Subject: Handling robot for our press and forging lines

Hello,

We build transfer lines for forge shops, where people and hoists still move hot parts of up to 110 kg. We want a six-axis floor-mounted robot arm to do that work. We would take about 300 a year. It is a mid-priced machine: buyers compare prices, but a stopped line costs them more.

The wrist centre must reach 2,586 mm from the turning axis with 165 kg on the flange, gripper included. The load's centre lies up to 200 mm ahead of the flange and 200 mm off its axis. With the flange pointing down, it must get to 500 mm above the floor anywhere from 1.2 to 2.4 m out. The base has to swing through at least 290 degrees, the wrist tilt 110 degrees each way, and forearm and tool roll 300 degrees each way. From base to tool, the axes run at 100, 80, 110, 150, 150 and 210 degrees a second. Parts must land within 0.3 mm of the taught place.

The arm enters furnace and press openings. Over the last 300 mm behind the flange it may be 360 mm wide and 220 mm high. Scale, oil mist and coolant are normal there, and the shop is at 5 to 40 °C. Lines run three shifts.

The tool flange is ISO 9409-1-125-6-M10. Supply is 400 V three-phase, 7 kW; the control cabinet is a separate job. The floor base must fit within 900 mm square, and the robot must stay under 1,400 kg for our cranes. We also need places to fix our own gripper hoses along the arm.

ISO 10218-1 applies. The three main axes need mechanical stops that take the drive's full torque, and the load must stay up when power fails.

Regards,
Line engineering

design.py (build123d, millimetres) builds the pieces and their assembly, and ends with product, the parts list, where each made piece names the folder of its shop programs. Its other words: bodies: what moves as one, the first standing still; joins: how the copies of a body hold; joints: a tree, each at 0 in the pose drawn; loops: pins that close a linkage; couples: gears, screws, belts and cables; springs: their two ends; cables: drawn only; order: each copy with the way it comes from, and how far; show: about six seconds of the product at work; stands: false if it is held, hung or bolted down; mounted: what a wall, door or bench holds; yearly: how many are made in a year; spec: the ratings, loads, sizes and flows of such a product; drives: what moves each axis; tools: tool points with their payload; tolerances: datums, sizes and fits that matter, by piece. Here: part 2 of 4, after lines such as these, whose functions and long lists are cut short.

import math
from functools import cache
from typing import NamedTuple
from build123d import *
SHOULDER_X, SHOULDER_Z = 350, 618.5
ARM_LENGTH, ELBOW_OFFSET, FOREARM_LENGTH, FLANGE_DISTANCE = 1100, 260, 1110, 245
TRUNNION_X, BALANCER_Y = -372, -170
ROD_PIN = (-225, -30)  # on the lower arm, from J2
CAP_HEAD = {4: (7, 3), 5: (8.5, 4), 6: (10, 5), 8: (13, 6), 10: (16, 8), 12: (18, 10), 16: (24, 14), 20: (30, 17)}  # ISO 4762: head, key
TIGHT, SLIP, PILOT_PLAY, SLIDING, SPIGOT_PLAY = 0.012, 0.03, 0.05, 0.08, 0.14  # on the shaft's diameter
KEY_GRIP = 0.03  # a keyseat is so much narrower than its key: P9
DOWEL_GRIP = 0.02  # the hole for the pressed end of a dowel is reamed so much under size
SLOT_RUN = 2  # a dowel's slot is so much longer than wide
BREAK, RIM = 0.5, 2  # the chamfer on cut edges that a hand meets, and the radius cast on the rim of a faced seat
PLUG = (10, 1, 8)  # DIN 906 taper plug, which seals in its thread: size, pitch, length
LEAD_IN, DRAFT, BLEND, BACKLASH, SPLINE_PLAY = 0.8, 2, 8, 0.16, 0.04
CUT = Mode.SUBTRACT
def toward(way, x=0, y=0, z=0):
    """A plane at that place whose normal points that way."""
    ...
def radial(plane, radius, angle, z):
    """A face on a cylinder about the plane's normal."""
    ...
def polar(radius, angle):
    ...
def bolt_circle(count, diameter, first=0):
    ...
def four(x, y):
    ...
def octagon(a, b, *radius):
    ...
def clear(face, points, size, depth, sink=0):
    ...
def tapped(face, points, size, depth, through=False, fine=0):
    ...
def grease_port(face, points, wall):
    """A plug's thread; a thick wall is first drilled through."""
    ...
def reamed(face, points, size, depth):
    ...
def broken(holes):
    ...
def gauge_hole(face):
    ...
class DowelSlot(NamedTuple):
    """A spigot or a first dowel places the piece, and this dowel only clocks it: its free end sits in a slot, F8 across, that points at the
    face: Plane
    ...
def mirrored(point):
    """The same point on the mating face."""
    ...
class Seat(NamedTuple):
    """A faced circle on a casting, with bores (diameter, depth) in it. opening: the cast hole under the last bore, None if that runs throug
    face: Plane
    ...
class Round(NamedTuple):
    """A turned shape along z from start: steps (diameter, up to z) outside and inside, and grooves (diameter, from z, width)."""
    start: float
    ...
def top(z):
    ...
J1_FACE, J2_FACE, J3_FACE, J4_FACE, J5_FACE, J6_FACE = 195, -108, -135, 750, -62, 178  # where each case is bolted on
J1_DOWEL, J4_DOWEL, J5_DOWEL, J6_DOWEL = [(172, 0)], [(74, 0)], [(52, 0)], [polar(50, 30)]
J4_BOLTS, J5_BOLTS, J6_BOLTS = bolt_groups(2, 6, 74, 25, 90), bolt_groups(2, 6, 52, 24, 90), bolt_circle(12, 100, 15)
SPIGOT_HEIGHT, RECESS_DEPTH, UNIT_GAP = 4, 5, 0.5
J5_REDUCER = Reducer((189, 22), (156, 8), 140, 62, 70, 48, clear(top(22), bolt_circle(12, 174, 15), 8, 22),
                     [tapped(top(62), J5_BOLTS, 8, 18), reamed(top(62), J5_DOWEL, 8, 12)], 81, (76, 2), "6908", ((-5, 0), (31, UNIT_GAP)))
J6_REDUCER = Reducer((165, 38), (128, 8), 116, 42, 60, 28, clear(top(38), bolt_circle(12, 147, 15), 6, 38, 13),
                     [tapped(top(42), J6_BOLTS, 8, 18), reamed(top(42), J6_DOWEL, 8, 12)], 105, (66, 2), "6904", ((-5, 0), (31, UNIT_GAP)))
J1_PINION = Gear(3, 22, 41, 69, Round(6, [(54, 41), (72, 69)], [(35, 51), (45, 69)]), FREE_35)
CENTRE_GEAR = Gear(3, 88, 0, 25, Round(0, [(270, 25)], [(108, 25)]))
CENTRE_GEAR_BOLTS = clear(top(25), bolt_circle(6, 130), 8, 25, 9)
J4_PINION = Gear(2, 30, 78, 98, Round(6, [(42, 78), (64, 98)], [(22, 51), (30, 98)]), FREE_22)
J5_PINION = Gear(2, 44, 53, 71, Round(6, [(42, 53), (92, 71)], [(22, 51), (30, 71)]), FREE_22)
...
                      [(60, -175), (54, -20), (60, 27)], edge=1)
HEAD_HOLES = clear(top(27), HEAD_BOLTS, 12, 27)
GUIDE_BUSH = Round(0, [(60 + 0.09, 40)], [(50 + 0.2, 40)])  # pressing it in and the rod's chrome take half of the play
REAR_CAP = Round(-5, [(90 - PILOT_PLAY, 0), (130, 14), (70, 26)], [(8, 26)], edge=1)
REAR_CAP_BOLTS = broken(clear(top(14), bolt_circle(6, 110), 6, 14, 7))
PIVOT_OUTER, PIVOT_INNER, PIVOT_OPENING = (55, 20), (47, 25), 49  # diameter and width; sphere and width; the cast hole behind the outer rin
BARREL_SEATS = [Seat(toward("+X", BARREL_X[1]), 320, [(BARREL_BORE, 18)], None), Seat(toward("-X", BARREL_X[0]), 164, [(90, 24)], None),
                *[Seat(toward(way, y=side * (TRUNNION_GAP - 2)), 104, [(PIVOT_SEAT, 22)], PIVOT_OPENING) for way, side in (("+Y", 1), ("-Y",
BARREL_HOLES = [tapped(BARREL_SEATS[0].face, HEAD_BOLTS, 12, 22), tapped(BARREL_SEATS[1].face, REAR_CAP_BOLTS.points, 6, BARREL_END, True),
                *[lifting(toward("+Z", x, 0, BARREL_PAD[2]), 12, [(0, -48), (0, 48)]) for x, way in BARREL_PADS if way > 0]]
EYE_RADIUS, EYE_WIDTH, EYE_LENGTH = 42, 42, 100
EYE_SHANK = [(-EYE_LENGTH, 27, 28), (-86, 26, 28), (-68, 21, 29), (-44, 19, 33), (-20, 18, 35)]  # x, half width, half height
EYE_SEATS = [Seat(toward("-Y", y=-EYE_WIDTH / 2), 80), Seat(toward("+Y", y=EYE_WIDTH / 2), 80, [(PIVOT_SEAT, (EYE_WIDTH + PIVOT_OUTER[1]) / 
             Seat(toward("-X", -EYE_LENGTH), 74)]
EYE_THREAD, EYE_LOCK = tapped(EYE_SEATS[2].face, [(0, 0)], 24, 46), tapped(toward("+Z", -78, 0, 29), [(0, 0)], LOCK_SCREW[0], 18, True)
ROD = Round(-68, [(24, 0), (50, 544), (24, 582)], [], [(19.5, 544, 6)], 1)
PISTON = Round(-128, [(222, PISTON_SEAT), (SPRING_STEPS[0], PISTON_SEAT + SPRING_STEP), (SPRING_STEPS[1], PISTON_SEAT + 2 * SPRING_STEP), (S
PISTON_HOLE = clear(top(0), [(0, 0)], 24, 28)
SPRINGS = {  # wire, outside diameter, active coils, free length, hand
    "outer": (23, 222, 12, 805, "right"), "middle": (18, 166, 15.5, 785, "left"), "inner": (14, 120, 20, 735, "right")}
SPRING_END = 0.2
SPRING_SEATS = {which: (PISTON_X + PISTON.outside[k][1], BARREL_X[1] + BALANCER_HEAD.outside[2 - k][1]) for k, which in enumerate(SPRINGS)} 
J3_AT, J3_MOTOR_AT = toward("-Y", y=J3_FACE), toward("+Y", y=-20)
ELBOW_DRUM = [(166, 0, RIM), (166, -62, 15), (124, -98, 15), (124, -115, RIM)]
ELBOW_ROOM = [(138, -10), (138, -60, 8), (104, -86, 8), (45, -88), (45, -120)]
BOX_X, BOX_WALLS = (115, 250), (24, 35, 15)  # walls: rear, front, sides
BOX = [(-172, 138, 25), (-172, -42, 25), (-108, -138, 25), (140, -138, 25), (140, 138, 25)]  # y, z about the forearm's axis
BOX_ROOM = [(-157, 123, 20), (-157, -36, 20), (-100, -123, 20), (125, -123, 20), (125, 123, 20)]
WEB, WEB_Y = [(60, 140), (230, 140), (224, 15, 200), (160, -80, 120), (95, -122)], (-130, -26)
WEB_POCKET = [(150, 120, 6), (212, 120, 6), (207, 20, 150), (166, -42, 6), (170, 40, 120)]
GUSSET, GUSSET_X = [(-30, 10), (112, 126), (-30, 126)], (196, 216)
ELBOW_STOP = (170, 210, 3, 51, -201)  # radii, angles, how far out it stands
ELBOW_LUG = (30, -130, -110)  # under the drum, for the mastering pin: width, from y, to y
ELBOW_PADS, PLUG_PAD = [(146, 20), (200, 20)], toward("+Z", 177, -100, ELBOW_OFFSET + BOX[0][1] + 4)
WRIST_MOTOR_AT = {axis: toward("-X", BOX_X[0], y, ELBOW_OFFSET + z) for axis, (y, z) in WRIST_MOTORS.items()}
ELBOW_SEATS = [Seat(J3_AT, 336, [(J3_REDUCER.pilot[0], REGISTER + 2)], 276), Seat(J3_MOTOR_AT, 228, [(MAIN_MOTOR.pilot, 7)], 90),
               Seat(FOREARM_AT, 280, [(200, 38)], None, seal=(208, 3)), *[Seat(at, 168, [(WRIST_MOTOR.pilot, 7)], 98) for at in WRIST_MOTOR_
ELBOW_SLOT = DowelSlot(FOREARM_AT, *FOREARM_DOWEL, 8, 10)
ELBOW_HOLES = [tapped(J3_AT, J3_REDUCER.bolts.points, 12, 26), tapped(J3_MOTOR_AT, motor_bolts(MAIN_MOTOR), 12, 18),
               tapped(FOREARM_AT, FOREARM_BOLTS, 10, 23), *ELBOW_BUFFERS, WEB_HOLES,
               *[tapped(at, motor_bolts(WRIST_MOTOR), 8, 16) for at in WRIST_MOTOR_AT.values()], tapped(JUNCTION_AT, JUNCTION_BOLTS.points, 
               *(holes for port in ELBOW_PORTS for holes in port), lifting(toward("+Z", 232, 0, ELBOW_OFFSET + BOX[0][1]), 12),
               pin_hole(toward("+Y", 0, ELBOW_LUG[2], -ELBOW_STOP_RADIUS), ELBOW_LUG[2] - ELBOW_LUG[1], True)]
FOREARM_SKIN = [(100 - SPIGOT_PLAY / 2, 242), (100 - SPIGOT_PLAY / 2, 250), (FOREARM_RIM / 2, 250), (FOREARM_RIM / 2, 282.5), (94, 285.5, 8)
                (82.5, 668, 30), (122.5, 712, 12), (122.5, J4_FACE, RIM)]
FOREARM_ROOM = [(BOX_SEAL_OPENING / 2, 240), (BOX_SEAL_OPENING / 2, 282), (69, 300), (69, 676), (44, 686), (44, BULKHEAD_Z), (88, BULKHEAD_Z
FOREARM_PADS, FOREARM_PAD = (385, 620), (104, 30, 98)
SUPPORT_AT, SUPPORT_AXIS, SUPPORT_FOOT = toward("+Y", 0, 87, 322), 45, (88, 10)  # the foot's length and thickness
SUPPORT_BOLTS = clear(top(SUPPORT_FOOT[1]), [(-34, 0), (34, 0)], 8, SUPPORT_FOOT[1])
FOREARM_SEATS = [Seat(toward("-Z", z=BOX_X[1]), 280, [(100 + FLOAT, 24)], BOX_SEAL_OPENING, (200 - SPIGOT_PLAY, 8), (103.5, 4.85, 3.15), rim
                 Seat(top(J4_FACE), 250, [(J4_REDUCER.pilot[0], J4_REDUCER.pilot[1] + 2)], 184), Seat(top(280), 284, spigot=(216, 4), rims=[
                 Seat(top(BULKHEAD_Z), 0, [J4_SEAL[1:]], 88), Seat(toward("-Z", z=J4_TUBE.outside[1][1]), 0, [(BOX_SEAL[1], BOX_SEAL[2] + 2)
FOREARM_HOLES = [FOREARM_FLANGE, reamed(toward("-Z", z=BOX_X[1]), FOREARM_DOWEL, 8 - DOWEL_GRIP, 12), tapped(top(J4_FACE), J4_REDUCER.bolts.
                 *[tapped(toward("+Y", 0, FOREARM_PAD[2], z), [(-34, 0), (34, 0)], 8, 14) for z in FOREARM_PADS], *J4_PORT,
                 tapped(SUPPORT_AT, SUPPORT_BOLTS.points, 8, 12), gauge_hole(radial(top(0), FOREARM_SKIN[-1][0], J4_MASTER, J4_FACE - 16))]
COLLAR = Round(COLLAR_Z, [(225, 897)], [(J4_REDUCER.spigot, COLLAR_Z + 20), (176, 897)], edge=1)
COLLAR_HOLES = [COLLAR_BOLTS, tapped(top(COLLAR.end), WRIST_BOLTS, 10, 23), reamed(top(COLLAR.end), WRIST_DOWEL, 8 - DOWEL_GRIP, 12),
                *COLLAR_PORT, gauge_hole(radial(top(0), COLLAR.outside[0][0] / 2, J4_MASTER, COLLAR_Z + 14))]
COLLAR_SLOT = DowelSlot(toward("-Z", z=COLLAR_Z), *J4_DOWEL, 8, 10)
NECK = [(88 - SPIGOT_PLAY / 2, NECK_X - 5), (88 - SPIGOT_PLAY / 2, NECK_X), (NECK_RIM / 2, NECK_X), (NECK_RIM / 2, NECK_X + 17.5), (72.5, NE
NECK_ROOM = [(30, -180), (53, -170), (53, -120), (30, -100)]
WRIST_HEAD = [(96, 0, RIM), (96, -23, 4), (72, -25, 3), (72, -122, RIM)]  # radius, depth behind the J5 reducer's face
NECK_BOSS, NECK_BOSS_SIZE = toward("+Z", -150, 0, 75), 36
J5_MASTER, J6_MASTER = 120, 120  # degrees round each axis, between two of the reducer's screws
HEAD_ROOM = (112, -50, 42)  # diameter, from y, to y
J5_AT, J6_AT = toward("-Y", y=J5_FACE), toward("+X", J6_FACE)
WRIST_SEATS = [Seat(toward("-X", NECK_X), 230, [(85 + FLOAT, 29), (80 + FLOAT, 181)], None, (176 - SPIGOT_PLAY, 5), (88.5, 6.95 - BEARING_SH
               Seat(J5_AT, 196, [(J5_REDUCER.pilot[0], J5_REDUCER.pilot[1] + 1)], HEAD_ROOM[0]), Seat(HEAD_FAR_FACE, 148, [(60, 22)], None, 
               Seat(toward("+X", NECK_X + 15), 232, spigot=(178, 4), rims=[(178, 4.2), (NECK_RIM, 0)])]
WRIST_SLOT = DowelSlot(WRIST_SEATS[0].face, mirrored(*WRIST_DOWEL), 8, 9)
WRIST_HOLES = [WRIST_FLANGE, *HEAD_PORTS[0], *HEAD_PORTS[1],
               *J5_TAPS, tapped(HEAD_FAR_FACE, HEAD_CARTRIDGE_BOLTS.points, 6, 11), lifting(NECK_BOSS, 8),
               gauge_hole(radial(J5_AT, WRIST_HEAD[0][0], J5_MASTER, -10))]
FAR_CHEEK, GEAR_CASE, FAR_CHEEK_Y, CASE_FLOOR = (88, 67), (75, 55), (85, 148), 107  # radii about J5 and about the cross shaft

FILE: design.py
NOSE = [(38, 118), (82.5, 152, 6), (82.5, J6_FACE, RIM)]
BRIDGE, CROSS_BOSS = (101, 172, 38, -84), (84, -34)  # x, x, half height, y; diameter, y
CROSS_ROOM, NOSE_ROOM = (66, -27, 42), 64  # cored round the nose's mitre gears, 6 clear of their tips: diameter, from y, to y; diameter
CHEEK_PAD = toward("-Y", 128, BRIDGE[3])
FOOT, CHEEK_BOLT_POINTS, CHEEK_DOWELS = (156, 71, 22), four(12, 58), [(0, -24), (0, 24)]  # the bridge's foot: to x, half height, thickness
COVER_BOLTS = [polar(81.5, a) for a in (80, 130, 180, 230, 280)] + [(CROSS_X + x, y) for x, y in (polar(61, a) for a in (-80, 0, 80))]
TILT_SEATS = [Seat(J6_AT, 168, [(J6_REDUCER.pilot[0], J6_REDUCER.pilot[1] + 1)], NOSE_ROOM), Seat(toward("-Y", 134, BRIDGE[3]), 164),
              Seat(toward("+Y", 55, FAR_CHEEK_Y[1]), 296), Seat(toward("+Y", y=CASE_FLOOR), 100, [(85 - TIGHT, 26)], None),
              Seat(toward("+Y", CROSS_X, CASE_FLOOR), 108, [(60, 68)], None)]
NOSE_PORTS = [grease_port(radial(toward("+X"), NOSE[-1][0], angle, 160), [(0, 0)], 52) for angle in (90, 270)]
NOSE_HOLES = [*NOSE_PORTS[0], *NOSE_PORTS[1], gauge_hole(radial(toward("+X"), NOSE[-1][0], J6_MASTER, 164))]
TILT_HOLES = [tapped(J6_AT, J6_REDUCER.bolts.points, 6, 13), tapped(CHEEK_PAD, CHEEK_BOLT_POINTS, 12, FOOT[2], True), reamed(CHEEK_PAD, CHEEK_DOWELS, 12 - DOWEL_GRIP, 13),
              tapped(toward("+Y", y=FAR_CHEEK_Y[1]), COVER_BOLTS, 5, 12), tapped(TILT_SEATS[4].face, NOSE_CARTRIDGE_BOLTS.points, 6, 11)]
COVER_THICKNESS, GASKET_THICKNESS, GASKET_SQUEEZED = 12, 0.5, 0.4
COVER_HOLES = [broken(clear(top(COVER_THICKNESS), COVER_BOLTS, 5, COVER_THICKNESS, 6)), *grease_port(top(COVER_THICKNESS), [(CROSS_X / 2, -45), (CROSS_X / 2, 45)], COVER_THICKNESS)]
CHEEK_Y = (-160, J5_FACE - J5_REDUCER.out)
CHEEK_PARTING = CHEEK_Y[1] - 1.5  # from here the rim is chamfered toward the inner face
CHEEK_RADIUS, CHEEK_FRONT, CHEEK_DISH = 88, (102, 153, 73), (130, -144)  # the block's x, x, half height; the dish's diameter and floor
CHEEK_NOSE = [(66, -161), (128, -152, 45), (154, -125), (160, -125), (160, -170), (66, -170)]  # cut away, seen from above
CHEEK_EDGE, CHEEK_POCKET = 5, (76, 96, 32, -150)  # the outer edge's radius; a crescent ahead of the cap: radii, half angle, floor
CHEEK_SEATS = [Seat(toward("+Y", y=CHEEK_Y[1]), 182, [(J5_REDUCER.spigot, RECESS_DEPTH)]), Seat(toward("+Y", CHEEK_PAD.origin.X, BRIDGE[3]), 166),
               Seat(toward("-Y", y=CHEEK_Y[0]), 0, [(CHEEK_DISH[0], CHEEK_DISH[1] - CHEEK_Y[0])])]
CHEEK_BOLTS = [clear(toward("-Y", y=CHEEK_DISH[1]), J5_BOLTS, 8, 20), clear(toward("-Y", CHEEK_PAD.origin.X, CHEEK_Y[0]), CHEEK_BOLT_POINTS, 12, 76, 40)]
CHEEK_PORT = grease_port(toward("-Y", y=CHEEK_DISH[1]), [(-28, 0)], CHEEK_Y[1] - CHEEK_DISH[1] - RECESS_DEPTH)  # the J5 reducer's outlet, under the cap
CHEEK_MASTER = gauge_hole(radial(toward("-Y", y=CHEEK_Y[1]), CHEEK_RADIUS, J5_MASTER, 9))
CHEEK_HOLES = [*CHEEK_BOLTS, tapped(toward("-Y", y=CHEEK_DISH[1]), [(0, 0)], 6, 9.5), reamed(CHEEK_SEATS[1].face, CHEEK_DOWELS[:1], 12, 14)]
CHEEK_SLOTS = [DowelSlot(CHEEK_SEATS[0].face, *J5_DOWEL, 8, 10), DowelSlot(CHEEK_SEATS[1].face, CHEEK_DOWELS[1], 12, 14)]
CHEEK_CAP = Round(0, [(40, 13), (123, 19)], [(6.6, 12), (11, 19)], edge=1)
# ISO 9409-1-125-6-M10: pitch circle 125, dowel hole 10 H7, recess 80 H7, rim 160 h8
FLANGE_X = J6_FACE + J6_REDUCER.out
FLANGE_THICKNESS = FLANGE_DISTANCE - FLANGE_X
TOOL_FLANGE = Round(0, [(160, FLANGE_THICKNESS)], [(J6_REDUCER.spigot, RECESS_DEPTH), (0, FLANGE_THICKNESS - 8), (80, FLANGE_THICKNESS)], edge=1)
FLANGE_BOLTS = broken(clear(top(FLANGE_THICKNESS), J6_BOLTS, 8, FLANGE_THICKNESS, 9))
FLANGE_SLOT = DowelSlot(toward("-Z"), mirrored(*J6_DOWEL), 8, 10)
FLANGE_HOLES = [FLANGE_BOLTS, broken(tapped(top(FLANGE_THICKNESS), bolt_circle(6, 125), 10, 17)), broken(reamed(top(FLANGE_THICKNESS), [(0, 62.5)], 10, 12)),
                gauge_hole(radial(top(0), TOOL_FLANGE.outside[0][0] / 2, J6_MASTER, 7)),
                *grease_port(top(TOOL_FLANGE.inside[1][1]), [(0, 0)], TOOL_FLANGE.inside[1][1] - RECESS_DEPTH)]


# ================================================================ sketches and features
def outline(points, plane=Plane.XY):
    """A face through corners (u, v) or (u, v, radius)."""
    if sum(p[0] * q[1] - q[0] * p[1] for p, q in zip(points, [*points[1:], points[0]])) < 0:
        points = points[::-1]
    face = Face(Wire.make_polygon([(p[0], p[1]) for p in points]))
    for u, v, radius in (p for p in points if len(p) > 2):
        face = face.fillet_2d(radius, [face.vertices().sort_by_distance((u, v, 0))[0]])
    return face.moved(plane.location)


def disc(diameter, plane=Plane.XY, at=(0, 0)):
    return Face(Wire.make_circle(diameter / 2)).moved(plane.location * Pos(*at))


def oblong(length, width, plane=Plane.XY):
    a, r = (length - width) / 2, width / 2
    edges = [Edge.make_line((-a, -r), (a, -r)), Edge.make_three_point_arc((a, -r), (a + r, 0), (a, r)),
             Edge.make_line((a, r), (-a, r)), Edge.make_three_point_arc((-a, r), (-a - r, 0), (-a, -r))]
    return Face(Wire(edges)).moved(plane.location)


def belt(radii, distance, plane=Plane.XY):
    """Two circles, one at the origin and one that far along u, and their tangents."""
    angle = math.degrees(math.acos((radii[0] - radii[1]) / distance))
    (a, b), (c, d) = polar(radii[0], angle), polar(radii[1], angle)
    edges = [Edge.make_three_point_arc((a, b), (-radii[0], 0), (a, -b)), Edge.make_line((a, -b), (distance + c, -d)),
             Edge.make_three_point_arc((distance + c, -d), (distance + radii[1], 0), (distance + c, d)), Edge.make_line((distance + c, d), (a, b))]
    return Face(Wire(edges)).moved(plane.location)


def side(y):
    """The plane of the side view at y: u is x, v is z, and it extrudes toward the viewer."""
    return toward("-Y", y=y)


def turn(points, plane=Plane.XY, mode=Mode.ADD):
    """Revolves (radius, z) corners about the plane's normal; an open line is closed along the axis."""
    if len({p[1] for p in points}) > 1 and all(p[0] > 0 for p in points):
        points = [(0, points[0][1]), *points, (0, points[-1][1])]
    revolve(outline(points, Plane(plane.origin, x_dir=plane.x_dir, z_dir=-plane.y_dir)), Axis(plane.origin, plane.z_dir), mode=mode)


def ring(bore, diameter, z0, z1, plane=Plane.XY, mode=Mode.ADD, edge=0):
    revolve_round(Round(z0, [(diameter, z1)], [(bore, z1)], edge=edge), plane, mode)


def revolve_round(shape, plane=Plane.XY, mode=Mode.ADD):
    points = list(dict.fromkeys(shape.line(True) + shape.line(False)[::-1]))
    revolve(outline(points, Plane(plane.origin, x_dir=plane.x_dir, z_dir=-plane.y_dir)), Axis(plane.origin, plane.z_dir), mode=mode)
    for diameter, z, width in shape.grooves:
        ring(diameter, shape.diameter(z) + 2, z, z + width, plane, CUT)
    for diameter, z, width in shape.bore_grooves:
        ring(shape.diameter(z, False) - 2, diameter, z, z + width, plane, CUT)


def seal_groove(bore, cord, face):
    """For an O-ring in a face, which it squeezes by a fifth."""
    ring(bore - 1, bore + 2 * cord + 1, -0.8 * cord, 1, face, CUT)


def slab(face, thickness, edge):
    """A plate with rounded edges."""
    with BuildPart() as plate:
        extrude(face, thickness)
        fillet([e for f in plate.faces().filter_by(Plane(face)) for e in f.edges()], edge)
    return plate.part


def cove(plane, length, radius):
    """The blend in the corner between the plane's +u and +v, along its normal."""
    extrude(outline([(-2, -2), (radius, -2), (radius, radius), (-2, radius)], plane) - disc(2 * radius, plane, (radius, radius)), length)


def drill(*patterns):
    cutters = []
    for holes in patterns:
        r, core, deep = (holes.size if holes.kind == "tapped" else holes.drill) / 2, holes.drill / 2, holes.drill_depth
        wide, c = holes.mouth / 2, holes.chamfer
        mouth = [(wide + c, 1), (wide + c, 0), (wide, -c)] if c else [(wide, 1)]
        mouth += [(wide, -holes.sink), (r, -holes.sink)] if holes.sink else []
        end = [(r, -deep - 2), (0, -deep - 2)] if holes.through else [(r, -holes.depth), (core, -holes.depth), (core, -deep), (0, -deep - 0.6 * core)]
        cutter = Solid.revolve(outline(list(dict.fromkeys([(0, 1), *mouth, *end])), Plane.XZ), 360, Axis.Z)
        cutters += [cutter.moved(place) for place in holes.places]
    if cutters:
        add(cutters, mode=CUT, clean=False)


def mill_slots(*slots):
    for slot in slots:
        extrude(oblong(slot.width + SLOT_RUN, slot.width, slot.plane.offset(-slot.depth)), slot.depth + 1, dir=slot.face.z_dir, mode=CUT)


def machine(*seats):
    for seat in seats:
        high = seat.spigot[1] if seat.spigot else 0
        if seat.faced:
            ring(seat.spigot[0] if seat.spigot else 0, seat.faced, 0, high + 4, seat.face, CUT)
        if seat.bores:
            first = seat.bores[0][0] / 2
            points, z = [(first + LEAD_IN, high + 1), (first + LEAD_IN, high)], high - LEAD_IN
            for diameter, depth in seat.bores:
                points, z = points + [(diameter / 2, z), (diameter / 2, high - depth)], high - depth
            turn(points, seat.face, CUT)
        if seat.groove:
            diameter, depth, width = seat.groove
            ring(0, diameter, high - depth - width, high - depth, seat.face, CUT)
        if seat.seal:
            seal_groove(*seat.seal, seat.face)
        for diameter, z in seat.rims:
            r, past = diameter / 2, 2 * BREAK
            corner = [(r - BREAK - past, z + past), (r + BREAK, z + past), (r + BREAK, z - 2 * BREAK)]
            revolve(outline(corner, Plane(seat.face.origin, x_dir=seat.face.x_dir, z_dir=-seat.face.y_dir)), Axis(seat.face.origin, seat.face.z_dir), mode=CUT)


def half_tooth(module, teeth, radius, play):
    """Half the angle that an involute tooth takes up at that radius."""
    pitch, involute = module * teeth / 2, lambda a: math.tan(a) - a
    pressure = math.radians(20)
    return math.degrees((math.pi * module / 2 - play) / (2 * pitch) + involute(pressure) - involute(math.acos(min(1, pitch * math.cos(pressure) / radius))))


def tooth_gap(gear, play):
    """The gap after the tooth that stands on +x."""
    m, z = gear.module, gear.teeth
    pitch = m * z / 2
    root, foot = pitch - 1.25 * m, max(pitch - 1.25 * m, pitch * math.cos(math.radians(20)))
    left = [(r, half_tooth(m, z, r, play)) for r in (foot, pitch, pitch + 1.3 * m)]
    a, b = [polar(r, h) for r, h in left], [polar(r, 360 / z - h) for r, h in left]
    floor = [a[0], *([polar(root, left[0][1]), polar(root, 360 / z - left[0][1])] if foot > root else []), b[0]]
    edges = [Edge.make_three_point_arc(*a), Edge.make_line(a[2], b[2]), Edge.make_three_point_arc(*b), *(Edge.make_line(p, q) for p, q in zip(floor, floor[1:]))]
    return Face(Wire(edges))


def tooth_gaps(gear, play, z=0):
    gap = tooth_gap(gear, play)
    return [gap.moved(Pos(0, 0, z) * Rot(0, 0, 360 * k / gear.teeth)) for k in range(gear.teeth)]


def hob(gear, z0, z1, play):
    extrude(tooth_gaps(gear, play, z0 - 1), z1 - z0 + 2, dir=(0, 0, 1), mode=CUT)


def socket_section(spline):
    """What the broach takes out: the shaft's teeth without play, and a little longer."""
    return (disc(spline.tip + spline.module / 4) - tooth_gaps(spline, 0)).face()


def broach(keyway, z0, z1):
    width, bore, depth = keyway
    extrude(outline([(0, -width / 2), (bore / 2 + depth, -width / 2), (bore / 2 + depth, width / 2), (0, width / 2)], top(z0 - 1)), z1 - z0 + 2, mode=CUT)


def key_place(shaft, key, z):
    """The floor of a keyseat on the shaft's +x side."""
    return Plane((round(shaft.diameter(z)) / 2 - key[3], 0, z), x_dir=(0, 0, 1), z_dir=(1, 0, 0))


def turned(shape, *holes, slots=()):
    with BuildPart() as piece:
        revolve_round(shape)
        mill_slots(*slots)
        drill(*holes)
    return piece.part


def geared(gear, *holes):
    with BuildPart() as piece:
        revolve_round(gear.blank)
        hob(gear, gear.z0, gear.z1, BACKLASH / 2)
        if gear.keyway:
            broach(gear.keyway, gear.blank.start, gear.blank.end)
        drill(*holes)
    return piece.part


def keyed(shaft, keys, spline=None, socket=None):
    with BuildPart() as piece:
        revolve_round(shaft)
        for key, z in keys:
            extrude(oblong(key[2], key[0] - KEY_GRIP, key_place(shaft, key, z)), key[1], mode=CUT)
        if spline:
            hob(spline, *spline.shaft, SPLINE_PLAY)
        if socket:
            z0, z1 = socket.socket
            extrude(socket_section(socket).moved(Pos(0, 0, z0 - 1)), z1 - z0 + 2, dir=(0, 0, 1), mode=CUT)
    return piece.part


def cast_and_machined(skin, room, seats, holes, *slots):
    with BuildPart() as piece:
        add(skin)
        if room:
            add(room, mode=CUT)
        machine(*seats)
        mill_slots(*slots)
        drill(*holes)
    return piece.part


# ================================================================ base
@cache
def base_skin():
    half, cut = PLATE / 2, PLATE / 2 - PLATE_CORNER
    with BuildPart() as skin:
        extrude(outline(octagon(half - 2, cut - 1), top(PLATE_Z[0])), PLATE_Z[1] - PLATE_Z[0], taper=DRAFT)
        for u, v in four(1, 1):
            pad = outline([(u * a, v * b) for a, b in ((half, PAD_FROM), (half, cut), (cut, half), (PAD_FROM, half), (PAD_FROM, 300), (300, PAD_FROM))], top(PLATE_Z[0]))
            extrude(pad, PAD_Z - PLATE_Z[0], taper=DRAFT)
            extrude(pad, -PLATE_Z[0], taper=DRAFT)
        turn(BASE_CONE)
        loft([outline([(x, -w, 14), (REAR_BOX[2][0], -w), (REAR_BOX[2][0], w), (x, w, 14)], top(z))
              for (x, z), w in zip(REAR_BOX, (REAR_BOX_WIDTH / 2 + 4, REAR_BOX_WIDTH / 2 - 4))], ruled=True)
        extrude(outline(four(STOP_BLOCK[0] / 2 + 3, STOP_BLOCK[1] / 2 + 3), toward("+Z", STOP_X, 0, 180)), J1_FACE - 180, taper=5)
        extrude(belt(PORT_FLAT[:2], PORT_FLAT[2], Plane(BASE_PORT[0].face.location * Rot(-DRAFT, 0, 90))), 2 * PORT_FLAT[1], mode=CUT)
    return skin.part


@cache
def base_room():
    """The bell under the deck with the grip's pad, the reducer's well over it, and the niche for the connectors."""
    with BuildPart() as room:
        turn(BASE_ROOM)
        extrude(outline([(NICHE_X + 18, -400), (NICHE_X + 18, 400), (-400, 400), (-400, -400)]), 200, mode=CUT)
        extrude(outline([(x, y, 10) for x, y in four(GRIP_PAD[1] / 2, GRIP_PAD[0] / 2)], GRIP_AT.offset(GRIP_AT.origin.Z - BASE_ROOM[-1][1] - 1)),
                BASE_ROOM[-1][1] + 1 - GRIP_AT.origin.Z, taper=DRAFT, mode=CUT)
        turn([(72, TUBE_SEAT_Z + 4), (72, DECK_Z), (187, DECK_Z, 6), (187, J1_FACE + 4), (0, J1_FACE + 4), (0, TUBE_SEAT_Z + 4)])
        for (width, z0, z1), x0, x1 in ((NICHE, -420, NICHE_X), (WINDOW, NICHE_X - 1, -222), ((*WINDOW[:2], BASE_ROOM[-1][1] - 1), -223, -180)):
            extrude(outline([(-width / 2, z0, 6), (width / 2, z0, 6), (width / 2, z1, 6), (-width / 2, z1, 6)], toward("+X", x0)), x1 - x0)
    return room.part


def make_base():
    return cast_and_machined(base_skin(), base_room(), BASE_SEATS, BASE_HOLES)


def make_base_cover():
    with BuildPart() as cover:
        extrude(disc(BASE_COVER[0]), BASE_COVER[1])
        drill(BASE_COVER_BOLTS)
    return cover.part


def make_cable_tube():
    return turned(CABLE_TUBE, TUBE_BOLTS)


def make_stop_block():
    with BuildPart() as block:
        Box(*STOP_BLOCK, align=(Align.CENTER, Align.CENTER, Align.MIN))
        drill(*STOP_BLOCK_HOLES)
    return block.part


def make_connector_plate():
    with BuildPart() as plate:
        with BuildSketch():
            RectangleRounded(*CONNECTOR_PLATE[:2], 6)
            with Locations(*SOCKETS.values()):
                RectangleRounded(*SOCKET_CUTOUT, 2, mode=CUT)
        extrude(amount=CONNECTOR_PLATE[2])
        drill(CONNECTOR_BOLTS, SOCKET_HOLES, EARTH_HOLE, POST_HOLES)
    return plate.part


def make_battery_board():
    with BuildPart() as board:
        with BuildSketch():
            Rectangle(*BOARD[:2])
            with Locations(*BOARD_POSTS):
                Circle(1.6, mode=CUT)
            with Locations(*CELLS), Locations(*HOLDER_PEGS):
                Circle(PEG_HOLE / 2, mode=CUT)
        extrude(amount=BOARD[2])
    return board.part


# ================================================================ turret
@cache
def turret_skin():
    shoulder = Pos(SHOULDER_X, 0, SHOULDER_Z)
    with BuildPart() as skin:
        turn([(210, SOLE_Z), (214, FLOOR_Z[0]), (FLOOR_RADIUS, FLOOR_Z[0], 4), (FLOOR_RADIUS, FLOOR_Z[1], 8), (60, FLOOR_Z[1]), (60, FLOOR_Z[1] + 2)])
        add(slab(outline(FLOOR_WING, top(FLOOR_Z[0] + 1)), FLOOR_Z[1] - FLOOR_Z[0] - 1, 5))
        add(slab(outline(FLOOR_POCKET, top(FLOOR_Z[1] - 22)), -60, BLEND), mode=CUT)
        extrude(outline([(x, y, 20) for x, y in four(MOTOR_PAD / 2, MOTOR_PAD / 2)], J1_MOTOR_AT), FLOOR_Z[0] + 6 - J1_MOTOR_AT.origin.Z)
        add(slab(outline(PEDESTAL, side(PEDESTAL_Y[1])), PEDESTAL_Y[1] - PEDESTAL_Y[0], 5))
        deep = (PEDESTAL_Y[1] - PEDESTAL_Y[0] - PEDESTAL_WEB) / 2
        add([slab(outline(pocket, side(PEDESTAL_Y[0] + deep)), deep + 10, 5) for pocket in PEDESTAL_POCKETS], mode=CUT)
        add(slab(outline(FAR_POCKET, side(PEDESTAL_Y[1] - deep)), -deep - 10, 5), mode=CUT)
        turn(SHOULDER_DRUM, J2_AT)
        add(slab(outline(BRACKET, side(BRACKET_Y[1])), BRACKET_Y[1] - BRACKET_Y[0], 7))
        add(slab(outline(BEAM, side(BEAM_Y[1])), BEAM_Y[1] - BEAM_Y[0], 7))
        cove(toward("+X", BRACKET[0][0] + 7, BRACKET_Y[1], FLOOR_Z[1]), 250, 14)
        cove(Plane((PEDESTAL[0][0], PEDESTAL_Y[0] + 5, FLOOR_Z[1]), x_dir=(-1, 0, 0), z_dir=(0, 1, 0)), PEDESTAL_Y[1] - PEDESTAL_Y[0] - 10, 12)
        for face in (NEAR_TRUNNION, FAR_TRUNNION):
            ring(0, TRUNNION_BOSS + 2, TRUNNION_GAP - abs(face.origin.Y - BALANCER_Y), 0, face, edge=3)
        ring(0, STOP_BOSS, -STOP_SOCKET[1] - 8, 0, TURRET_SEATS[1].face)
        width, z0, z1 = MASTER_LUG
        extrude(oblong(3 * width, width, toward("+Z", J1_MASTER_X + width, 0, z0)), z1 - z0)
        for face in TURRET_EYES:
            ring(0, EYE_BOSS[0], -EYE_BOSS[1], 0, face, edge=2)
        for lug in SHOULDER_LUGS:
            extrude(outline(lug, side(LUG_Y[1])).moved(shoulder), LUG_Y[1] - LUG_Y[0])
    return skin.part


@cache
def turret_room():
    with BuildPart() as room:
        turn([(GEAR_ROOM / 2, SOLE_Z - 4), (GEAR_ROOM / 2, ROOM_TOP, 3), (48, ROOM_TOP), (48, FLOOR_Z[1] + 4)])
        ring(0, PINION_ROOM, SOLE_Z + 6 - J1_MOTOR_AT.origin.Z, 4, J1_MOTOR_AT)
        turn(SHOULDER_ROOM, J2_AT)
    return room.part


def make_turret():
    return cast_and_machined(turret_skin(), turret_room(), TURRET_SEATS, TURRET_HOLES, TURRET_SLOT)


def make_stop_pin():
    return turned(STOP_PIN)


def make_centre_gear():
    return geared(CENTRE_GEAR, CENTRE_GEAR_BOLTS)


def make_j1_pinion():
    return geared(J1_PINION)


# ================================================================ lower arm
def arm_outline(y, shoulder, elbow, waist):
    """Round at both ends, with a hollow arc down each flank that runs tangent into them."""
    rise = lambda flank, end: math.sqrt((end - waist) * (2 * flank + end + waist))
    low, high = 100, 20000
    for _ in range(50):
        flank = (low + high) / 2
        low, high = (flank, high) if rise(flank, shoulder) + rise(flank, elbow) < ARM_LENGTH else (low, flank)
    x, z = waist + flank, rise(flank, shoulder)
    a, b = shoulder / (shoulder + flank), elbow / (elbow + flank)
    (x0, z0), (x1, z1) = (x * a, z * a), (x * b, ARM_LENGTH + (z - ARM_LENGTH) * b)
    arcs = [[(-x0, z0), (0, -shoulder), (x0, z0)], [(x0, z0), (waist, z), (x1, z1)],
            [(x1, z1), (0, ARM_LENGTH + elbow), (-x1, z1)], [(-x1, z1), (-waist, z), (-x0, z0)]]
    return Face(Wire([Edge.make_three_point_arc(*arc) for arc in arcs])).moved(side(y).location)

def beyond_arm_face(inset):
    """Seen from the front: what lies outside the arm's outer face."""
    line = [(y + inset, z, *r) for z, y, *r in ARM_FACE]
    return outline([*line, (-400, line[-1][1]), (-400, line[0][1])], toward("+X", -250))


@cache
def arm_skin():
    with BuildPart() as skin:
        loft([arm_outline(*row) for row in ARM_OUTER[:-1]] + [arm_outline(ARM_OUTER[-1][0] - 0.5, *ARM_OUTER[-1][1:])])
        extrude(beyond_arm_face(0), 500, mode=CUT)
        loft([arm_outline(*row) for row in ARM_INNER])
        turn([(164, -25), (146, 0)], ARM_J2_FACE)
        fillet(skin.edges(Select.NEW), BLEND)
        turn([(138, -5), (135, 0)], ARM_J3_FACE)
        (x, z), r = ROD_PIN, LUG_RADIUS
        lug = outline([LUG_ROOT[0], (x - r - 8, z + r - 10, r - 3), (x - r + 14, z - r - 7, r - 3), LUG_ROOT[1]], side(ARM_PARTING))
        for y in LUG_FACES:
            extrude(lug, ARM_PARTING - y, taper=DRAFT)
        post, (root, distance) = ELBOW_STOP_POST[0], STOP_EAR
        ear = belt((root, post + 2), ELBOW_STOP_RADIUS - distance).moved(toward("-Y", 0, ARM_PARTING, ARM_LENGTH).location * Rot(0, 0, ELBOW_STOP_ANGLES[0]) * Pos(distance, 0))
        eye_pad = outline([(-20, ARM_EYE.origin.Z - 24), (20, ARM_EYE.origin.Z - 24), (20, ARM_EYE.origin.Z + 0.3, 3), (-20, ARM_EYE.origin.Z + 0.3, 3)], side(ARM_PARTING))
        for face, ends in ((ear, STOP_EAR_Y), (eye_pad, ARM_EYE_Y)):
            for y in ends:
                extrude(face, abs(ARM_PARTING - y), dir=(0, y - ARM_PARTING, 0), taper=1.2)
        for x, z in ELBOW_STOPS:
            turn([(post + 0.5, ARM_PARTING + 5), (post - 1, ELBOW_STOP_POST[1], 3)], toward("+Y", x, 0, ARM_LENGTH + z))
        (width, depth, z, y), (root, y0, y1) = ARM_STOP, ARM_STOP_ROOT
        draft = lambda at: (ARM_BUFFER_Y - at) * math.tan(math.radians(1.3))
        loft([outline([(u, v, 6) for u, v in four(half + draft(at), depth / 2 + draft(at))], toward("+Y", 0, at, z)) for half, at in ((root / 2, y0), (width / 2, y1), (width / 2, y))], ruled=True)
        fillet([edge for edge in skin.edges(Select.NEW) if edge.center().Y < y1 - 1], BLEND)
        for pad in PADS:
            extrude(oblong(PAD_PLATE[0] + 6, PAD_PLATE[1] + 6, pad.offset(-6)), 6, taper=15)
    return skin.part


def dish(sizes, plane, way):
    """The mouth of a dish: its circle, drawn out toward the arm's hollow."""
    radius, _, half, reach = sizes
    u, v = polar(radius, 20)
    top_edge = Edge.make_spline([(u, way * v), (half * 0.72, way * (reach * 0.72 + radius * 0.14)), (0, way * reach), (-half * 0.72, way * (reach * 0.72 + radius * 0.14)), (-u, way * v)],
                                tangents=[(-v, way * u, 0), (-v, -way * u, 0)])
    face = Face(Wire([top_edge, Edge.make_three_point_arc((-u, way * v), (0, -way * radius), (u, way * v))]))
    return (face if face.normal_at().Z > 0 else -face).moved(plane.location)


@cache
def arm_room():
    """The hollow between the hubs, and the two dishes that open into it."""
    with BuildPart() as room:
        rows = [(ARM_INNER[-1][0] - ARM_WALL, *(r - 12 for r in ARM_INNER[-1][1:])), *[(y, a - 16, b - 16, w - 15) for y, a, b, w in ARM_OUTER[:2]],
                (ARM_OUTER[-1][0] + ARM_WALL - 1, *(r - 4 for r in ARM_OUTER[-1][1:]))]
        loft([arm_outline(*row) for row in rows])
        extrude(beyond_arm_face(ARM_WALL), 500, mode=CUT)
        for (radius, _, half, reach), z, way, (width, floor) in zip((SHOULDER_DISH, ELBOW_DISH), (0, ARM_LENGTH), (1, -1), ARM_WINDOWS):
            wall = extrude(dish((radius + ARM_WALL + 2, 0, half + ARM_WALL, reach + ARM_WALL), toward("-Y", z=z), way), 400, mode=Mode.PRIVATE)
            window = extrude(outline([(x, z + way * 200 + v) for x, v in four(width / 2, 100)], side(floor)), 150, mode=Mode.PRIVATE)
            add(wall - window, mode=CUT)
        x, z = ELBOW_STOPS[1]
        ring(0, 4 * ELBOW_STOP_POST[0], -40, 0, toward("-Y", x, ELBOW_DISH[1], ARM_LENGTH + z), CUT)  # solid under the inner post
        extrude(disc(2 * LEDGE_RADIUS, J2_FLOOR), 130)
        extrude(dish((SHOULDER_DISH[0] + 2, *SHOULDER_DISH[1:]), side(LEDGE_Y), 1), 114)
        extrude(dish(ELBOW_DISH, J3_FLOOR, -1), 113)
        for angle in RIB_ANGLES:
            extrude(outline([(0, -RIB / 2), (SHOULDER_DISH[0] + 3, -RIB / 2), (SHOULDER_DISH[0] + 3, RIB / 2), (0, RIB / 2)]).moved(J2_FLOOR.location * Rot(0, 0, angle)),
                    SHOULDER_DISH[1] - RIB_TOP, mode=CUT)
        ring(0, 2 * ARM_HUB, -1, SHOULDER_DISH[1] - RIB_TOP + 2, J2_FLOOR, CUT, edge=2)
    return room.part


def make_lower_arm():
    return cast_and_machined(arm_skin(), arm_room(), ARM_SEATS, ARM_HOLES, *ARM_SLOTS)


def make_pad_plate():
    with BuildPart() as plate:
        extrude(oblong(*PAD_PLATE[:2]), PAD_PLATE[2])
        drill(PAD_BOLTS)
    return plate.part


# ================================================================ balancer
@cache
def barrel_skin():
    half = BARREL_SQUARE / 2
    with BuildPart() as skin:
        turn(BARREL_SKIN, toward("+X"))
        extrude(outline([*four(half, half)[:2], (-half - 3, 0), *four(half, half)[2:], (half + 3, 0)], toward("+X", BARREL_X[0] - 1)), BARREL_X[1] - BARREL_X[0] + 2, mode=Mode.INTERSECT)
        chamfer(skin.faces().sort_by(Axis.X)[-1].edges(), RIM / 2)
        for seat in BARREL_SEATS[2:]:
            ring(0, 100, -40, 0, seat.face)
            fillet(skin.edges(Select.NEW), BLEND)
        length, width, height = BARREL_PAD
        for x, way in BARREL_PADS:
            extrude(oblong(length, width + 4, Plane((x, 0, way * 90), x_dir=(0, 1, 0), z_dir=(0, 0, way))), height - 90, taper=4)
            fillet(skin.edges(Select.NEW), BLEND)
    return skin.part


@cache
def barrel_room():
    with BuildPart() as room:
        turn([(70, BARREL_X[0] + BARREL_END), (80, BARREL_X[0] + 20), (BARREL_BORE / 2 + 1, BARREL_X[0] + 20, 6), (BARREL_BORE / 2 + 1, BARREL_X[1] - 16), (100, BARREL_X[1] - 11)], toward("+X"))
        ring(0, BARREL_SEATS[2].opening, -TRUNNION_GAP + 10, TRUNNION_GAP - 10, toward("+Y"))
    return room.part


def make_balancer_barrel():
    return cast_and_machined(barrel_skin(), barrel_room(), BARREL_SEATS, BARREL_HOLES)


def make_balancer_head():
    with BuildPart() as head:
        revolve_round(BALANCER_HEAD)
        extrude(outline(four(BARREL_SQUARE / 2, BARREL_SQUARE / 2), top(BALANCER_HEAD.start - 1)), BALANCER_HEAD.end - BALANCER_HEAD.start + 2, mode=Mode.INTERSECT)
        drill(HEAD_HOLES)
    return head.part


@cache
def eye_skin():
    half = EYE_WIDTH / 2
    with BuildPart() as skin:
        turn([(EYE_RADIUS - 3, -half), (EYE_RADIUS - 0.5, 2.5 - half), (EYE_RADIUS, 0), (EYE_RADIUS - 0.5, half - 2.5), (EYE_RADIUS - 3, half)], toward("+Y"))
        loft([outline([(0, high), (-wide, high - 1.5, wide - 6), (-wide, 1.5 - high, wide - 6), (0, -high), (wide, 1.5 - high, wide - 6), (wide, high - 1.5, wide - 6)], toward("+X", x))
              for x, wide, high in EYE_SHANK], ruled=True)
    return skin.part


@cache
def eye_room():
    with BuildPart() as room:
        ring(0, PIVOT_OPENING, -EYE_WIDTH, EYE_WIDTH, toward("+Y"))
    return room.part


def make_rod_eye():
    return cast_and_machined(eye_skin(), eye_room(), EYE_SEATS, [EYE_THREAD, EYE_LOCK])


def make_rod():
    return turned(ROD)


def make_piston():
    return turned(PISTON, PISTON_HOLE)


def make_guide_bush():
    return turned(GUIDE_BUSH)


def make_rear_cap():
    return turned(REAR_CAP, REAR_CAP_BOLTS)


def make_trunnion_pin():
    return turned(TRUNNION_PIN, TRUNNION_BOLTS)


def make_rod_pin():
    return turned(ROD_PIN_SHAPE, ROD_PIN_BOLTS)


def coil(which):
    (wire, outer, *_), (x0, x1) = SPRINGS[which], SPRING_SEATS[which]
    end = SPRING_END + x1 - x0
    return turned(Round(SPRING_END, [(outer, end)], [(outer - 2 * wire, end)], edge=0))


def make_outer_spring():
    return coil("outer")


def make_middle_spring():
    return coil("middle")


def make_inner_spring():
    return coil("inner")


# ================================================================ elbow, forearm and wrist shafts
@cache
def elbow_skin():
    axis = lambda x: toward("+X", x, 0, ELBOW_OFFSET)
    inner, outer, first, last, y = ELBOW_STOP
    with BuildPart() as skin:
        add(slab(outline(BOX, axis(BOX_X[0])), BOX_X[1] - BOX_X[0], 2))
        add(slab(outline(WEB, side(WEB_Y[1])), WEB_Y[1] - WEB_Y[0], 8))
        add(slab(outline(WEB_POCKET, side(WEB_Y[0] + 18)), WEB_Y[0] + 8 - WEB_Y[1], 5), mode=CUT)
        turn(ELBOW_DRUM, J3_AT)
        extrude(outline(GUSSET, toward("+X", GUSSET_X[0])), GUSSET_X[1] - GUSSET_X[0])
        for x, way in zip(GUSSET_X, (-1, 1)):
            cove(Plane((x, GUSSET[0][0] if way > 0 else 90, ELBOW_OFFSET + BOX[2][1]), x_dir=(way, 0, 0), z_dir=(0, way, 0)), 90 - GUSSET[0][0], 10)
        revolve(outline([(inner, WEB_Y[0] + 4), (inner, y, 4), (outer, y, 4), (outer, WEB_Y[0] + 4)]).moved(Rot(0, -first, 0)), Axis((0, 0, 0), (0, -1, 0)), last - first)
        width, y0, y1 = ELBOW_LUG
        extrude(oblong(3 * width, width, Plane((0, y0, width - ELBOW_STOP_RADIUS), x_dir=(0, 0, 1), z_dir=(0, 1, 0))), y1 - y0)
        for x, y in ELBOW_PADS:
            extrude(oblong(100, 30, Plane((x, y, ELBOW_OFFSET + BOX[0][1] - 1), x_dir=(0, 1, 0), z_dir=(0, 0, 1))), 5, taper=15)
            fillet(skin.edges(Select.NEW), BLEND / 2)
            extrude(oblong(76, 30, Plane((x, BOX[0][0] + 1, ELBOW_OFFSET + 62), x_dir=(0, 0, 1), z_dir=(0, -1, 0))), 5, taper=15)
            fillet(skin.edges(Select.NEW), BLEND / 2)
        extrude(oblong(76, 30, PLUG_PAD.offset(-5)), 5, taper=15)
        fillet(skin.edges(Select.NEW), BLEND / 2)
    return skin.part


@cache
def elbow_room():
    with BuildPart() as room:
        add(slab(outline(BOX_ROOM, toward("+X", BOX_X[0] + BOX_WALLS[0], 0, ELBOW_OFFSET)), BOX_X[1] - BOX_X[0] - sum(BOX_WALLS[:2]), 3))
        for at in WRIST_MOTOR_AT.values():
            ring(0, 98, -BOX_WALLS[0] - 4, 4, at)
        turn(ELBOW_ROOM, J3_AT)
    return room.part


def make_elbow_housing():
    return cast_and_machined(elbow_skin(), elbow_room(), ELBOW_SEATS, ELBOW_HOLES, ELBOW_SLOT)


@cache
def forearm_skin():
    length, width, height = FOREARM_PAD
    with BuildPart() as skin:
        turn(FOREARM_SKIN)
        for z in FOREARM_PADS:
            extrude(oblong(length, width + 4, toward("+Y", 0, 55, z)), height - 55, taper=4)
            fillet(skin.edges(Select.NEW), BLEND)
        extrude(oblong(length, width + 4, SUPPORT_AT.offset(55 - SUPPORT_AT.origin.Y)), SUPPORT_AT.origin.Y - 55, taper=4)
    return skin.part


@cache
def forearm_room():
    with BuildPart() as room:
        turn(FOREARM_ROOM)
    return room.part


def make_forearm():
    return cast_and_machined(forearm_skin(), forearm_room(), FOREARM_SEATS, FOREARM_HOLES)


def make_collar():
    return turned(COLLAR, *COLLAR_HOLES, slots=[COLLAR_SLOT])


def make_j4_pinion():
    return geared(J4_PINION)


def make_j5_pinion():
    return geared(J5_PINION)


def make_j6_pinion():
    return geared(J6_PINION)


def make_j4_wheel():
    return geared(J4_WHEEL)


def make_j5_wheel():
    return geared(J5_WHEEL)


def make_j6_wheel():
    return geared(J6_WHEEL)


def make_j4_tube():
    return keyed(J4_TUBE, J4_TUBE_KEYS)


def make_j5_tube():
    return keyed(J5_TUBE, J5_TUBE_KEYS, socket=J5_SPLINE)


def make_j6_shaft():
    return keyed(J6_SHAFT, J6_SHAFT_KEYS, socket=J6_SPLINE)


# ================================================================ wrist
@cache
def wrist_skin():
    with BuildPart() as skin:
        turn(NECK, toward("+X"))
        turn(WRIST_HEAD, J5_AT)
        turn([(NECK_BOSS_SIZE / 2 + 1, -12), (NECK_BOSS_SIZE / 2, 0, 1.5)], NECK_BOSS)
    return skin.part


@cache
def wrist_room():
    with BuildPart() as room:
        turn(NECK_ROOM, toward("+X"))
        ring(0, HEAD_ROOM[0], J5_FACE - 4, HEAD_ROOM[2], toward("+Y"), edge=2)
    return room.part


def make_wrist_housing():
    return cast_and_machined(wrist_skin(), wrist_room(), WRIST_SEATS, WRIST_HOLES, WRIST_SLOT)


@cache
def tilt_skin():
    x0, x1, half, y = BRIDGE
    with BuildPart() as skin:
        extrude(belt(FAR_CHEEK, CROSS_X, toward("+Y", y=FAR_CHEEK_Y[0])), FAR_CHEEK_Y[1] - FAR_CHEEK_Y[0])
        fillet(skin.faces().sort_by(Axis.Y)[0].edges(), 5)
        extrude(outline([(x0, -half, 6), (x1, -half, 6), (x1, half, 6), (x0, half, 6)], side(FAR_CHEEK_Y[0] + 6)), FAR_CHEEK_Y[0] + 6 - y)
        extrude(outline([(x0, -FOOT[1], 6), (FOOT[0], -FOOT[1], 6), (FOOT[0], FOOT[1], 6), (x0, FOOT[1], 6)], side(y + FOOT[2])), FOOT[2])
        fillet(skin.faces().sort_by(Axis.Y)[0].edges(), RIM)
        ring(0, CROSS_BOSS[0], CROSS_BOSS[1], FAR_CHEEK_Y[0] + 1, toward("+Y", CROSS_X), edge=3)
        turn(NOSE, toward("+X"))
    return skin.part


def gear_case(inset=0):
    return belt([radius - inset for radius in GEAR_CASE], CROSS_X, toward("+Y", y=CASE_FLOOR))


def tilt_room(stock=0):
    """The gear case, whose wall is milled, and the cored rooms of the mitre gears."""
    with BuildPart() as room:
        extrude(gear_case(stock), FAR_CHEEK_Y[1] - CASE_FLOOR + 4)
        ring(0, *CROSS_ROOM, toward("+Y", CROSS_X))
        ring(0, NOSE_ROOM, CROSS_X + 12, J6_FACE + 4, toward("+X"))
    return room.part


def make_tilt_body():
    with BuildPart() as body:
        add(cast_and_machined(tilt_skin(), tilt_room(), TILT_SEATS, TILT_HOLES + NOSE_HOLES))
        chamfer(body.faces().sort_by(Axis.Y)[-1].outer_wire().edges(), BREAK)
    return body.part


@cache
def cheek_skin():
    x0, x1, half = CHEEK_FRONT
    (a, b), r = polar(CHEEK_RADIUS, 84), CHEEK_RADIUS
    with BuildPart() as skin:
        with BuildSketch(side(CHEEK_PARTING)) as plate:
            with BuildLine():
                ThreePointArc((a, b), (-r, 0), (a, -b))
                Polyline((a, -b), (x1, -half), (x1, half), (a, b))
            make_face()
        extrude(amount=CHEEK_PARTING - CHEEK_Y[0], taper=DRAFT)
        extrude(plate.sketch, CHEEK_PARTING - CHEEK_Y[1], taper=45)
        fillet(skin.faces().sort_by(Axis.Y)[0].edges().sort_by(Axis.X)[:-1], CHEEK_EDGE)
        extrude(outline([(x0, -half - 4), (x1, -half), (x1, half), (x0, half + 4)], toward("+Y", y=CHEEK_PARTING)), BRIDGE[3] - CHEEK_PARTING, taper=DRAFT)
        fillet(skin.faces().sort_by(Axis.Y)[-1].edges(), RIM)
        extrude(outline(CHEEK_NOSE), r + 1, both=True, mode=CUT)
        inner, outer, angle, floor = CHEEK_POCKET
        with BuildSketch(side(floor)):
            SlotArc(Edge.make_three_point_arc(*(polar((inner + outer) / 2, a) for a in (-angle, 0, angle))), outer - inner)
        extrude(amount=floor - CHEEK_Y[0] + 1, taper=-10, mode=CUT)
    return skin.part


def make_wrist_cheek():
    return cast_and_machined(cheek_skin(), None, CHEEK_SEATS, [*CHEEK_HOLES, *CHEEK_PORT, CHEEK_MASTER], *CHEEK_SLOTS)


def make_cheek_cap():
    return turned(CHEEK_CAP)


def make_gear_cover():
    with BuildPart() as cover:
        extrude(belt(FAR_CHEEK, CROSS_X), COVER_THICKNESS)
        chamfer(cover.faces().sort_by(Axis.Z)[-1].edges(), 1)
        chamfer(cover.faces().sort_by(Axis.Z)[0].edges(), BREAK)
        drill(*COVER_HOLES)
    return cover.part


def make_cover_gasket():
    with BuildPart() as gasket:
        extrude(belt(FAR_CHEEK, CROSS_X), GASKET_THICKNESS)
        extrude(belt(GEAR_CASE, CROSS_X), GASKET_THICKNESS, mode=CUT)
        drill(clear(top(GASKET_THICKNESS), COVER_BOLTS, 5, GASKET_THICKNESS))
    return gasket.part


def make_j5_pinion_tube():
    return keyed(J5_PINION_TUBE, J5_PINION_KEYS, J5_SPLINE)


def make_j6_pinion_shaft():
    return keyed(J6_PINION_SHAFT, J6_PINION_KEYS, J6_SPLINE)


def make_cross_shaft():
    return keyed(CROSS_SHAFT, CROSS_SHAFT_KEYS)


def make_head_cartridge():
    return turned(HEAD_CARTRIDGE, HEAD_CARTRIDGE_BOLTS)


def make_nose_cartridge():
    return turned(NOSE_CARTRIDGE, NOSE_CARTRIDGE_BOLTS)


def make_cheek_wheel():
    return geared(CHEEK_WHEEL)


def make_cheek_pinion():
    return geared(CHEEK_PINION)


def make_tool_flange():
    return turned(TOOL_FLANGE, *FLANGE_HOLES, slots=[FLANGE_SLOT])


# ================================================================ bought parts
def hexagon(flats, plane=Plane.XY):
    return outline(bolt_circle(6, flats / math.cos(math.radians(30))), plane)


@cache
def cap_screw(d, length):
    """ISO 4762"""
    head, key = CAP_HEAD[d]
    with BuildPart() as screw:
        turn([(d / 2 - 0.6, -length), (d / 2, 0.6 - length), (d / 2, 0), (head / 2, 0), (head / 2, 0.9 * d), (0.44 * head, d)])
        extrude(hexagon(key, top(0.45 * d)), d, mode=CUT)
    return screw.part


def pan_screw():
    """ISO 7045 M3x6"""
    with BuildPart() as screw:
        turn([(1.15, -6), (1.5, -5.6), (1.5, 0), (2.8, 0), (2.8, 1.1), (1.6, 2.4)])
    return screw.part


def nut(d, flats, height):
    """ISO 4032 and ISO 4035"""
    with BuildPart() as piece:
        extrude(hexagon(flats), height)
        turn([(flats / 2, 0), (0.585 * flats, 0.1 * d), (0.585 * flats, height - 0.1 * d), (flats / 2, height)], mode=Mode.INTERSECT)
        ring(0, d, 0, height, mode=CUT)
    return piece.part


def earth_lug():
    """DIN 46234 6-6; the wire leaves along +y."""
    with BuildPart() as lug:
        extrude(outline([(-2.5, 4), (2.5, 4), (2.5, 12), (-2.5, 12)]), 1)
        ring(6.5, 11, 0, 1)
        ring(3.6, 6, 9, LUG_REACH, toward("+Y", z=3))
    return lug.part


def washer(bore, diameter, thickness):
    return turned(Round(0, [(diameter, thickness)], [(bore, thickness)], edge=0))


def dowel(d, length):
    return turned(Round(0, [(d, length)], edge=d / 10))

def key(size):
    with BuildPart() as piece:
        extrude(oblong(size[2], size[0]), size[1])
    return piece.part


def circlip(groove, rim, thickness):
    """DIN 471 on a shaft (the rim is larger than the groove), or a flat snap ring in a bore."""
    with BuildPart() as clip:
        ring(min(groove, rim), max(groove, rim), 0, thickness)
        extrude(outline([(0, -1), (-99, -groove / 5), (-99, groove / 5), (0, 1)]), thickness, mode=CUT)
    return clip.part


def bore_circlip(groove, lugs, thickness):
    """DIN 472: it tapers from its back to the two lugs, which reach furthest in."""
    reach, gap = (groove - lugs) / 2, 12
    with BuildPart() as clip:
        with BuildSketch():
            Circle(groove / 2)
            with Locations((-0.25 * reach, 0)):
                Circle(groove / 2 - 0.65 * reach, mode=CUT)
            Polygon((0, 0), polar(groove, 180 - gap), polar(groove, 180 + gap), align=None, mode=CUT)
            with Locations(*(polar(groove / 2 - 0.55 * reach, 180 + way * (gap + 4)) for way in (1, -1))):
                Circle(0.45 * reach)
                Circle(1.5, mode=CUT)
        extrude(amount=thickness)
    return clip.part


def o_ring(bore, cord):
    with BuildPart() as seal:
        Torus((bore + cord) / 2, cord / 2)
    return seal.part


def lip_seal(shaft, bore, width, over=0.3):
    """Its rubber rim is so much over the bore's size."""
    with BuildPart() as seal:
        r, big = shaft / 2, (bore + over) / 2
        revolve(outline([(big, 0.5), (big - 0.5, 0), (r + 1.5, 0), (r - 0.2, 0.7 * width), (r + 2, width - 1), (r + 3.5, 2.5), (big - 2, 2.5), (big - 2, width), (big, width)], Plane.XZ), Axis.Z)
    return seal.part


def bearing_ring(code, outer):
    """The row of balls is drawn as a bead on the inner ring, in the outer ring's raceway"""
    bore, diameter, width = (BEARINGS | INPUT_BEARINGS)[code]
    race, bead = bore / 2 + 0.16 * (diameter - bore) + 0.02 * outer, 0.07 * (diameter - bore)
    raceway = [(race, 0.3 * outer), (race, 0.25 * width), (race + bead, 0.45 * width)]
    with BuildPart() as piece:
        if outer:
            shield = diameter / 2 - 0.1 * (diameter - bore)
            points = [*raceway[::-1], (shield, 0.3), (shield, 0), (diameter / 2 - 0.3, 0), (diameter / 2, 0.3)]
        else:
            points = [(bore / 2, 0.3), (bore / 2 + 0.3, 0), *raceway]
        revolve(outline(points + [(r, width - z) for r, z in points[::-1]], Plane.XZ), Axis.Z)
    return piece.part


def pivot_ring(outer):
    """Of a spherical plain bearing, about the centre of its sphere."""
    diameter, width = PIVOT_OUTER if outer else PIVOT_INNER
    with BuildPart() as piece:
        if outer:
            ring(0, diameter, -width / 2, width / 2, edge=BREAK)
            Sphere((PIVOT_INNER[0] + PILOT_PLAY) / 2, mode=CUT)
        else:
            Sphere(diameter / 2)
            ring(PIN_JOURNAL, PIVOT_OUTER[0], -width / 2, width / 2, mode=Mode.INTERSECT, edge=BREAK)
    return piece.part


def cable_grip():
    """Its two halves are drawn as one, with the leads along x"""
    with BuildPart() as grip:
        extrude(outline([(x, y, 6) for x, y in four(GRIP_WIDTH / 2 - 2, 60)]), CLAMP_EAR)
        through = toward("+X", z=GRIP_AXIS).rotated((180, 0, 0))
        ring(0, 2 * GRIP_AXIS - 1, -GRIP_WIDTH / 2, GRIP_WIDTH / 2, through, edge=2)
        extrude([disc(d, through, at) for d, at in HARNESS.values()], GRIP_WIDTH, both=True, mode=CUT)
        drill(GRIP_BOLTS)
    return grip.part


def tube_bush():
    bore, collar, length, height = TUBE_BUSH
    r = CABLE_TUBE.inside[0][0] / 2 + 0.1
    with BuildPart() as bush:
        revolve(outline([(bore / 2, 2 - length), (bore / 2 + 2, -length), (r - 1, -length), (r, 1 - length), (r, 0), (collar / 2, 0), (collar / 2, height), (bore / 2, height, 9)], Plane.XZ), Axis.Z)
    return bush.part


def lead_clamp():
    """Its two halves are drawn as one"""
    length, width, height = LEAD_CLAMP
    with BuildPart() as clamp:
        extrude(outline([(x, y, 3) for x, y in four(length / 2, width / 2)]), height)
        for kind, way in zip(("power", "signal"), (1, -1)):
            ring(0, HARNESS[f"J1 {kind}"][0], -length, length, toward("+X", 0, way * LEAD_PITCH / 2, height / 2), CUT)
        drill(LEAD_CLAMP_BOLT)
    return clamp.part


def screw_plug(d, head, height):
    with BuildPart() as plug:
        turn([(d / 2 - 0.6, -8), (d / 2, -7.4), (d / 2, 0), (head / 2, 0), (head / 2, height - 0.5), (head / 2 - 0.5, height)])
        extrude(hexagon(d / 2, top(height - 5)), 5, mode=CUT)
    return plug.part


def taper_plug():
    size, _, length = PLUG
    with BuildPart() as plug:
        turn([(size / 2 - 0.6, -length), (size / 2, 0.6 - length), (size / 2, 0)])
        extrude(hexagon(size / 2), -size / 2, mode=CUT)
    return plug.part


def rubber_buffer(diameter, height, thread):
    with BuildPart() as piece:
        turn([(thread / 2, -BUFFER_STUD), (thread / 2, 0), (diameter / 2, 0), (diameter / 2, height - 3), (diameter / 2 - 3, height)])
    return piece.part


def conduit_clamp():
    """Its two hinged halves are drawn as one, without the rib that locks in the conduit's corrugation"""
    with BuildPart() as clamp:
        extrude(outline([(x, y, 6) for x, y in four(CLAMP_WIDTH / 2, 52)]), CLAMP_EAR)
        ring(0, 2 * CLAMP_AXIS - 1, -CLAMP_WIDTH / 2 - 2, CLAMP_WIDTH / 2 + 2, toward("+X", z=CLAMP_AXIS), edge=2)
        ring(0, CONDUIT_SIZE, -CLAMP_WIDTH, CLAMP_WIDTH, toward("+X", z=CLAMP_AXIS), CUT)
        drill(CLAMP_BOLTS)
    return clamp.part


def cable_star():
    """The leads run along z. The slits by which it goes over them are undrawn"""
    diameter, width = CABLE_STAR
    with BuildPart() as star:
        ring(0, diameter, -width, 0, edge=1)
        extrude([disc(HARNESS[f"arm {kind}"][0], at=(offset, 0)) for kind, offset in ARM_LEADS.items()], -width, mode=CUT)
    return star.part


def conduit_support():
    """The same ring on a foot that lies along the conduit"""
    length, thickness = SUPPORT_FOOT
    with BuildPart() as support:
        extrude(oblong(length, CLAMP_WIDTH), thickness)
        Box(CLAMP_WIDTH, CLAMP_WIDTH, SUPPORT_AXIS, align=(Align.CENTER, Align.CENTER, Align.MIN))
        ring(0, 2 * CLAMP_AXIS - 1, -CLAMP_WIDTH / 2 - 2, CLAMP_WIDTH / 2 + 2, toward("+X", z=SUPPORT_AXIS), edge=2)
        ring(0, CONDUIT_SIZE, -CLAMP_WIDTH, CLAMP_WIDTH, toward("+X", z=SUPPORT_AXIS), CUT)
        drill(SUPPORT_BOLTS)
    return support.part
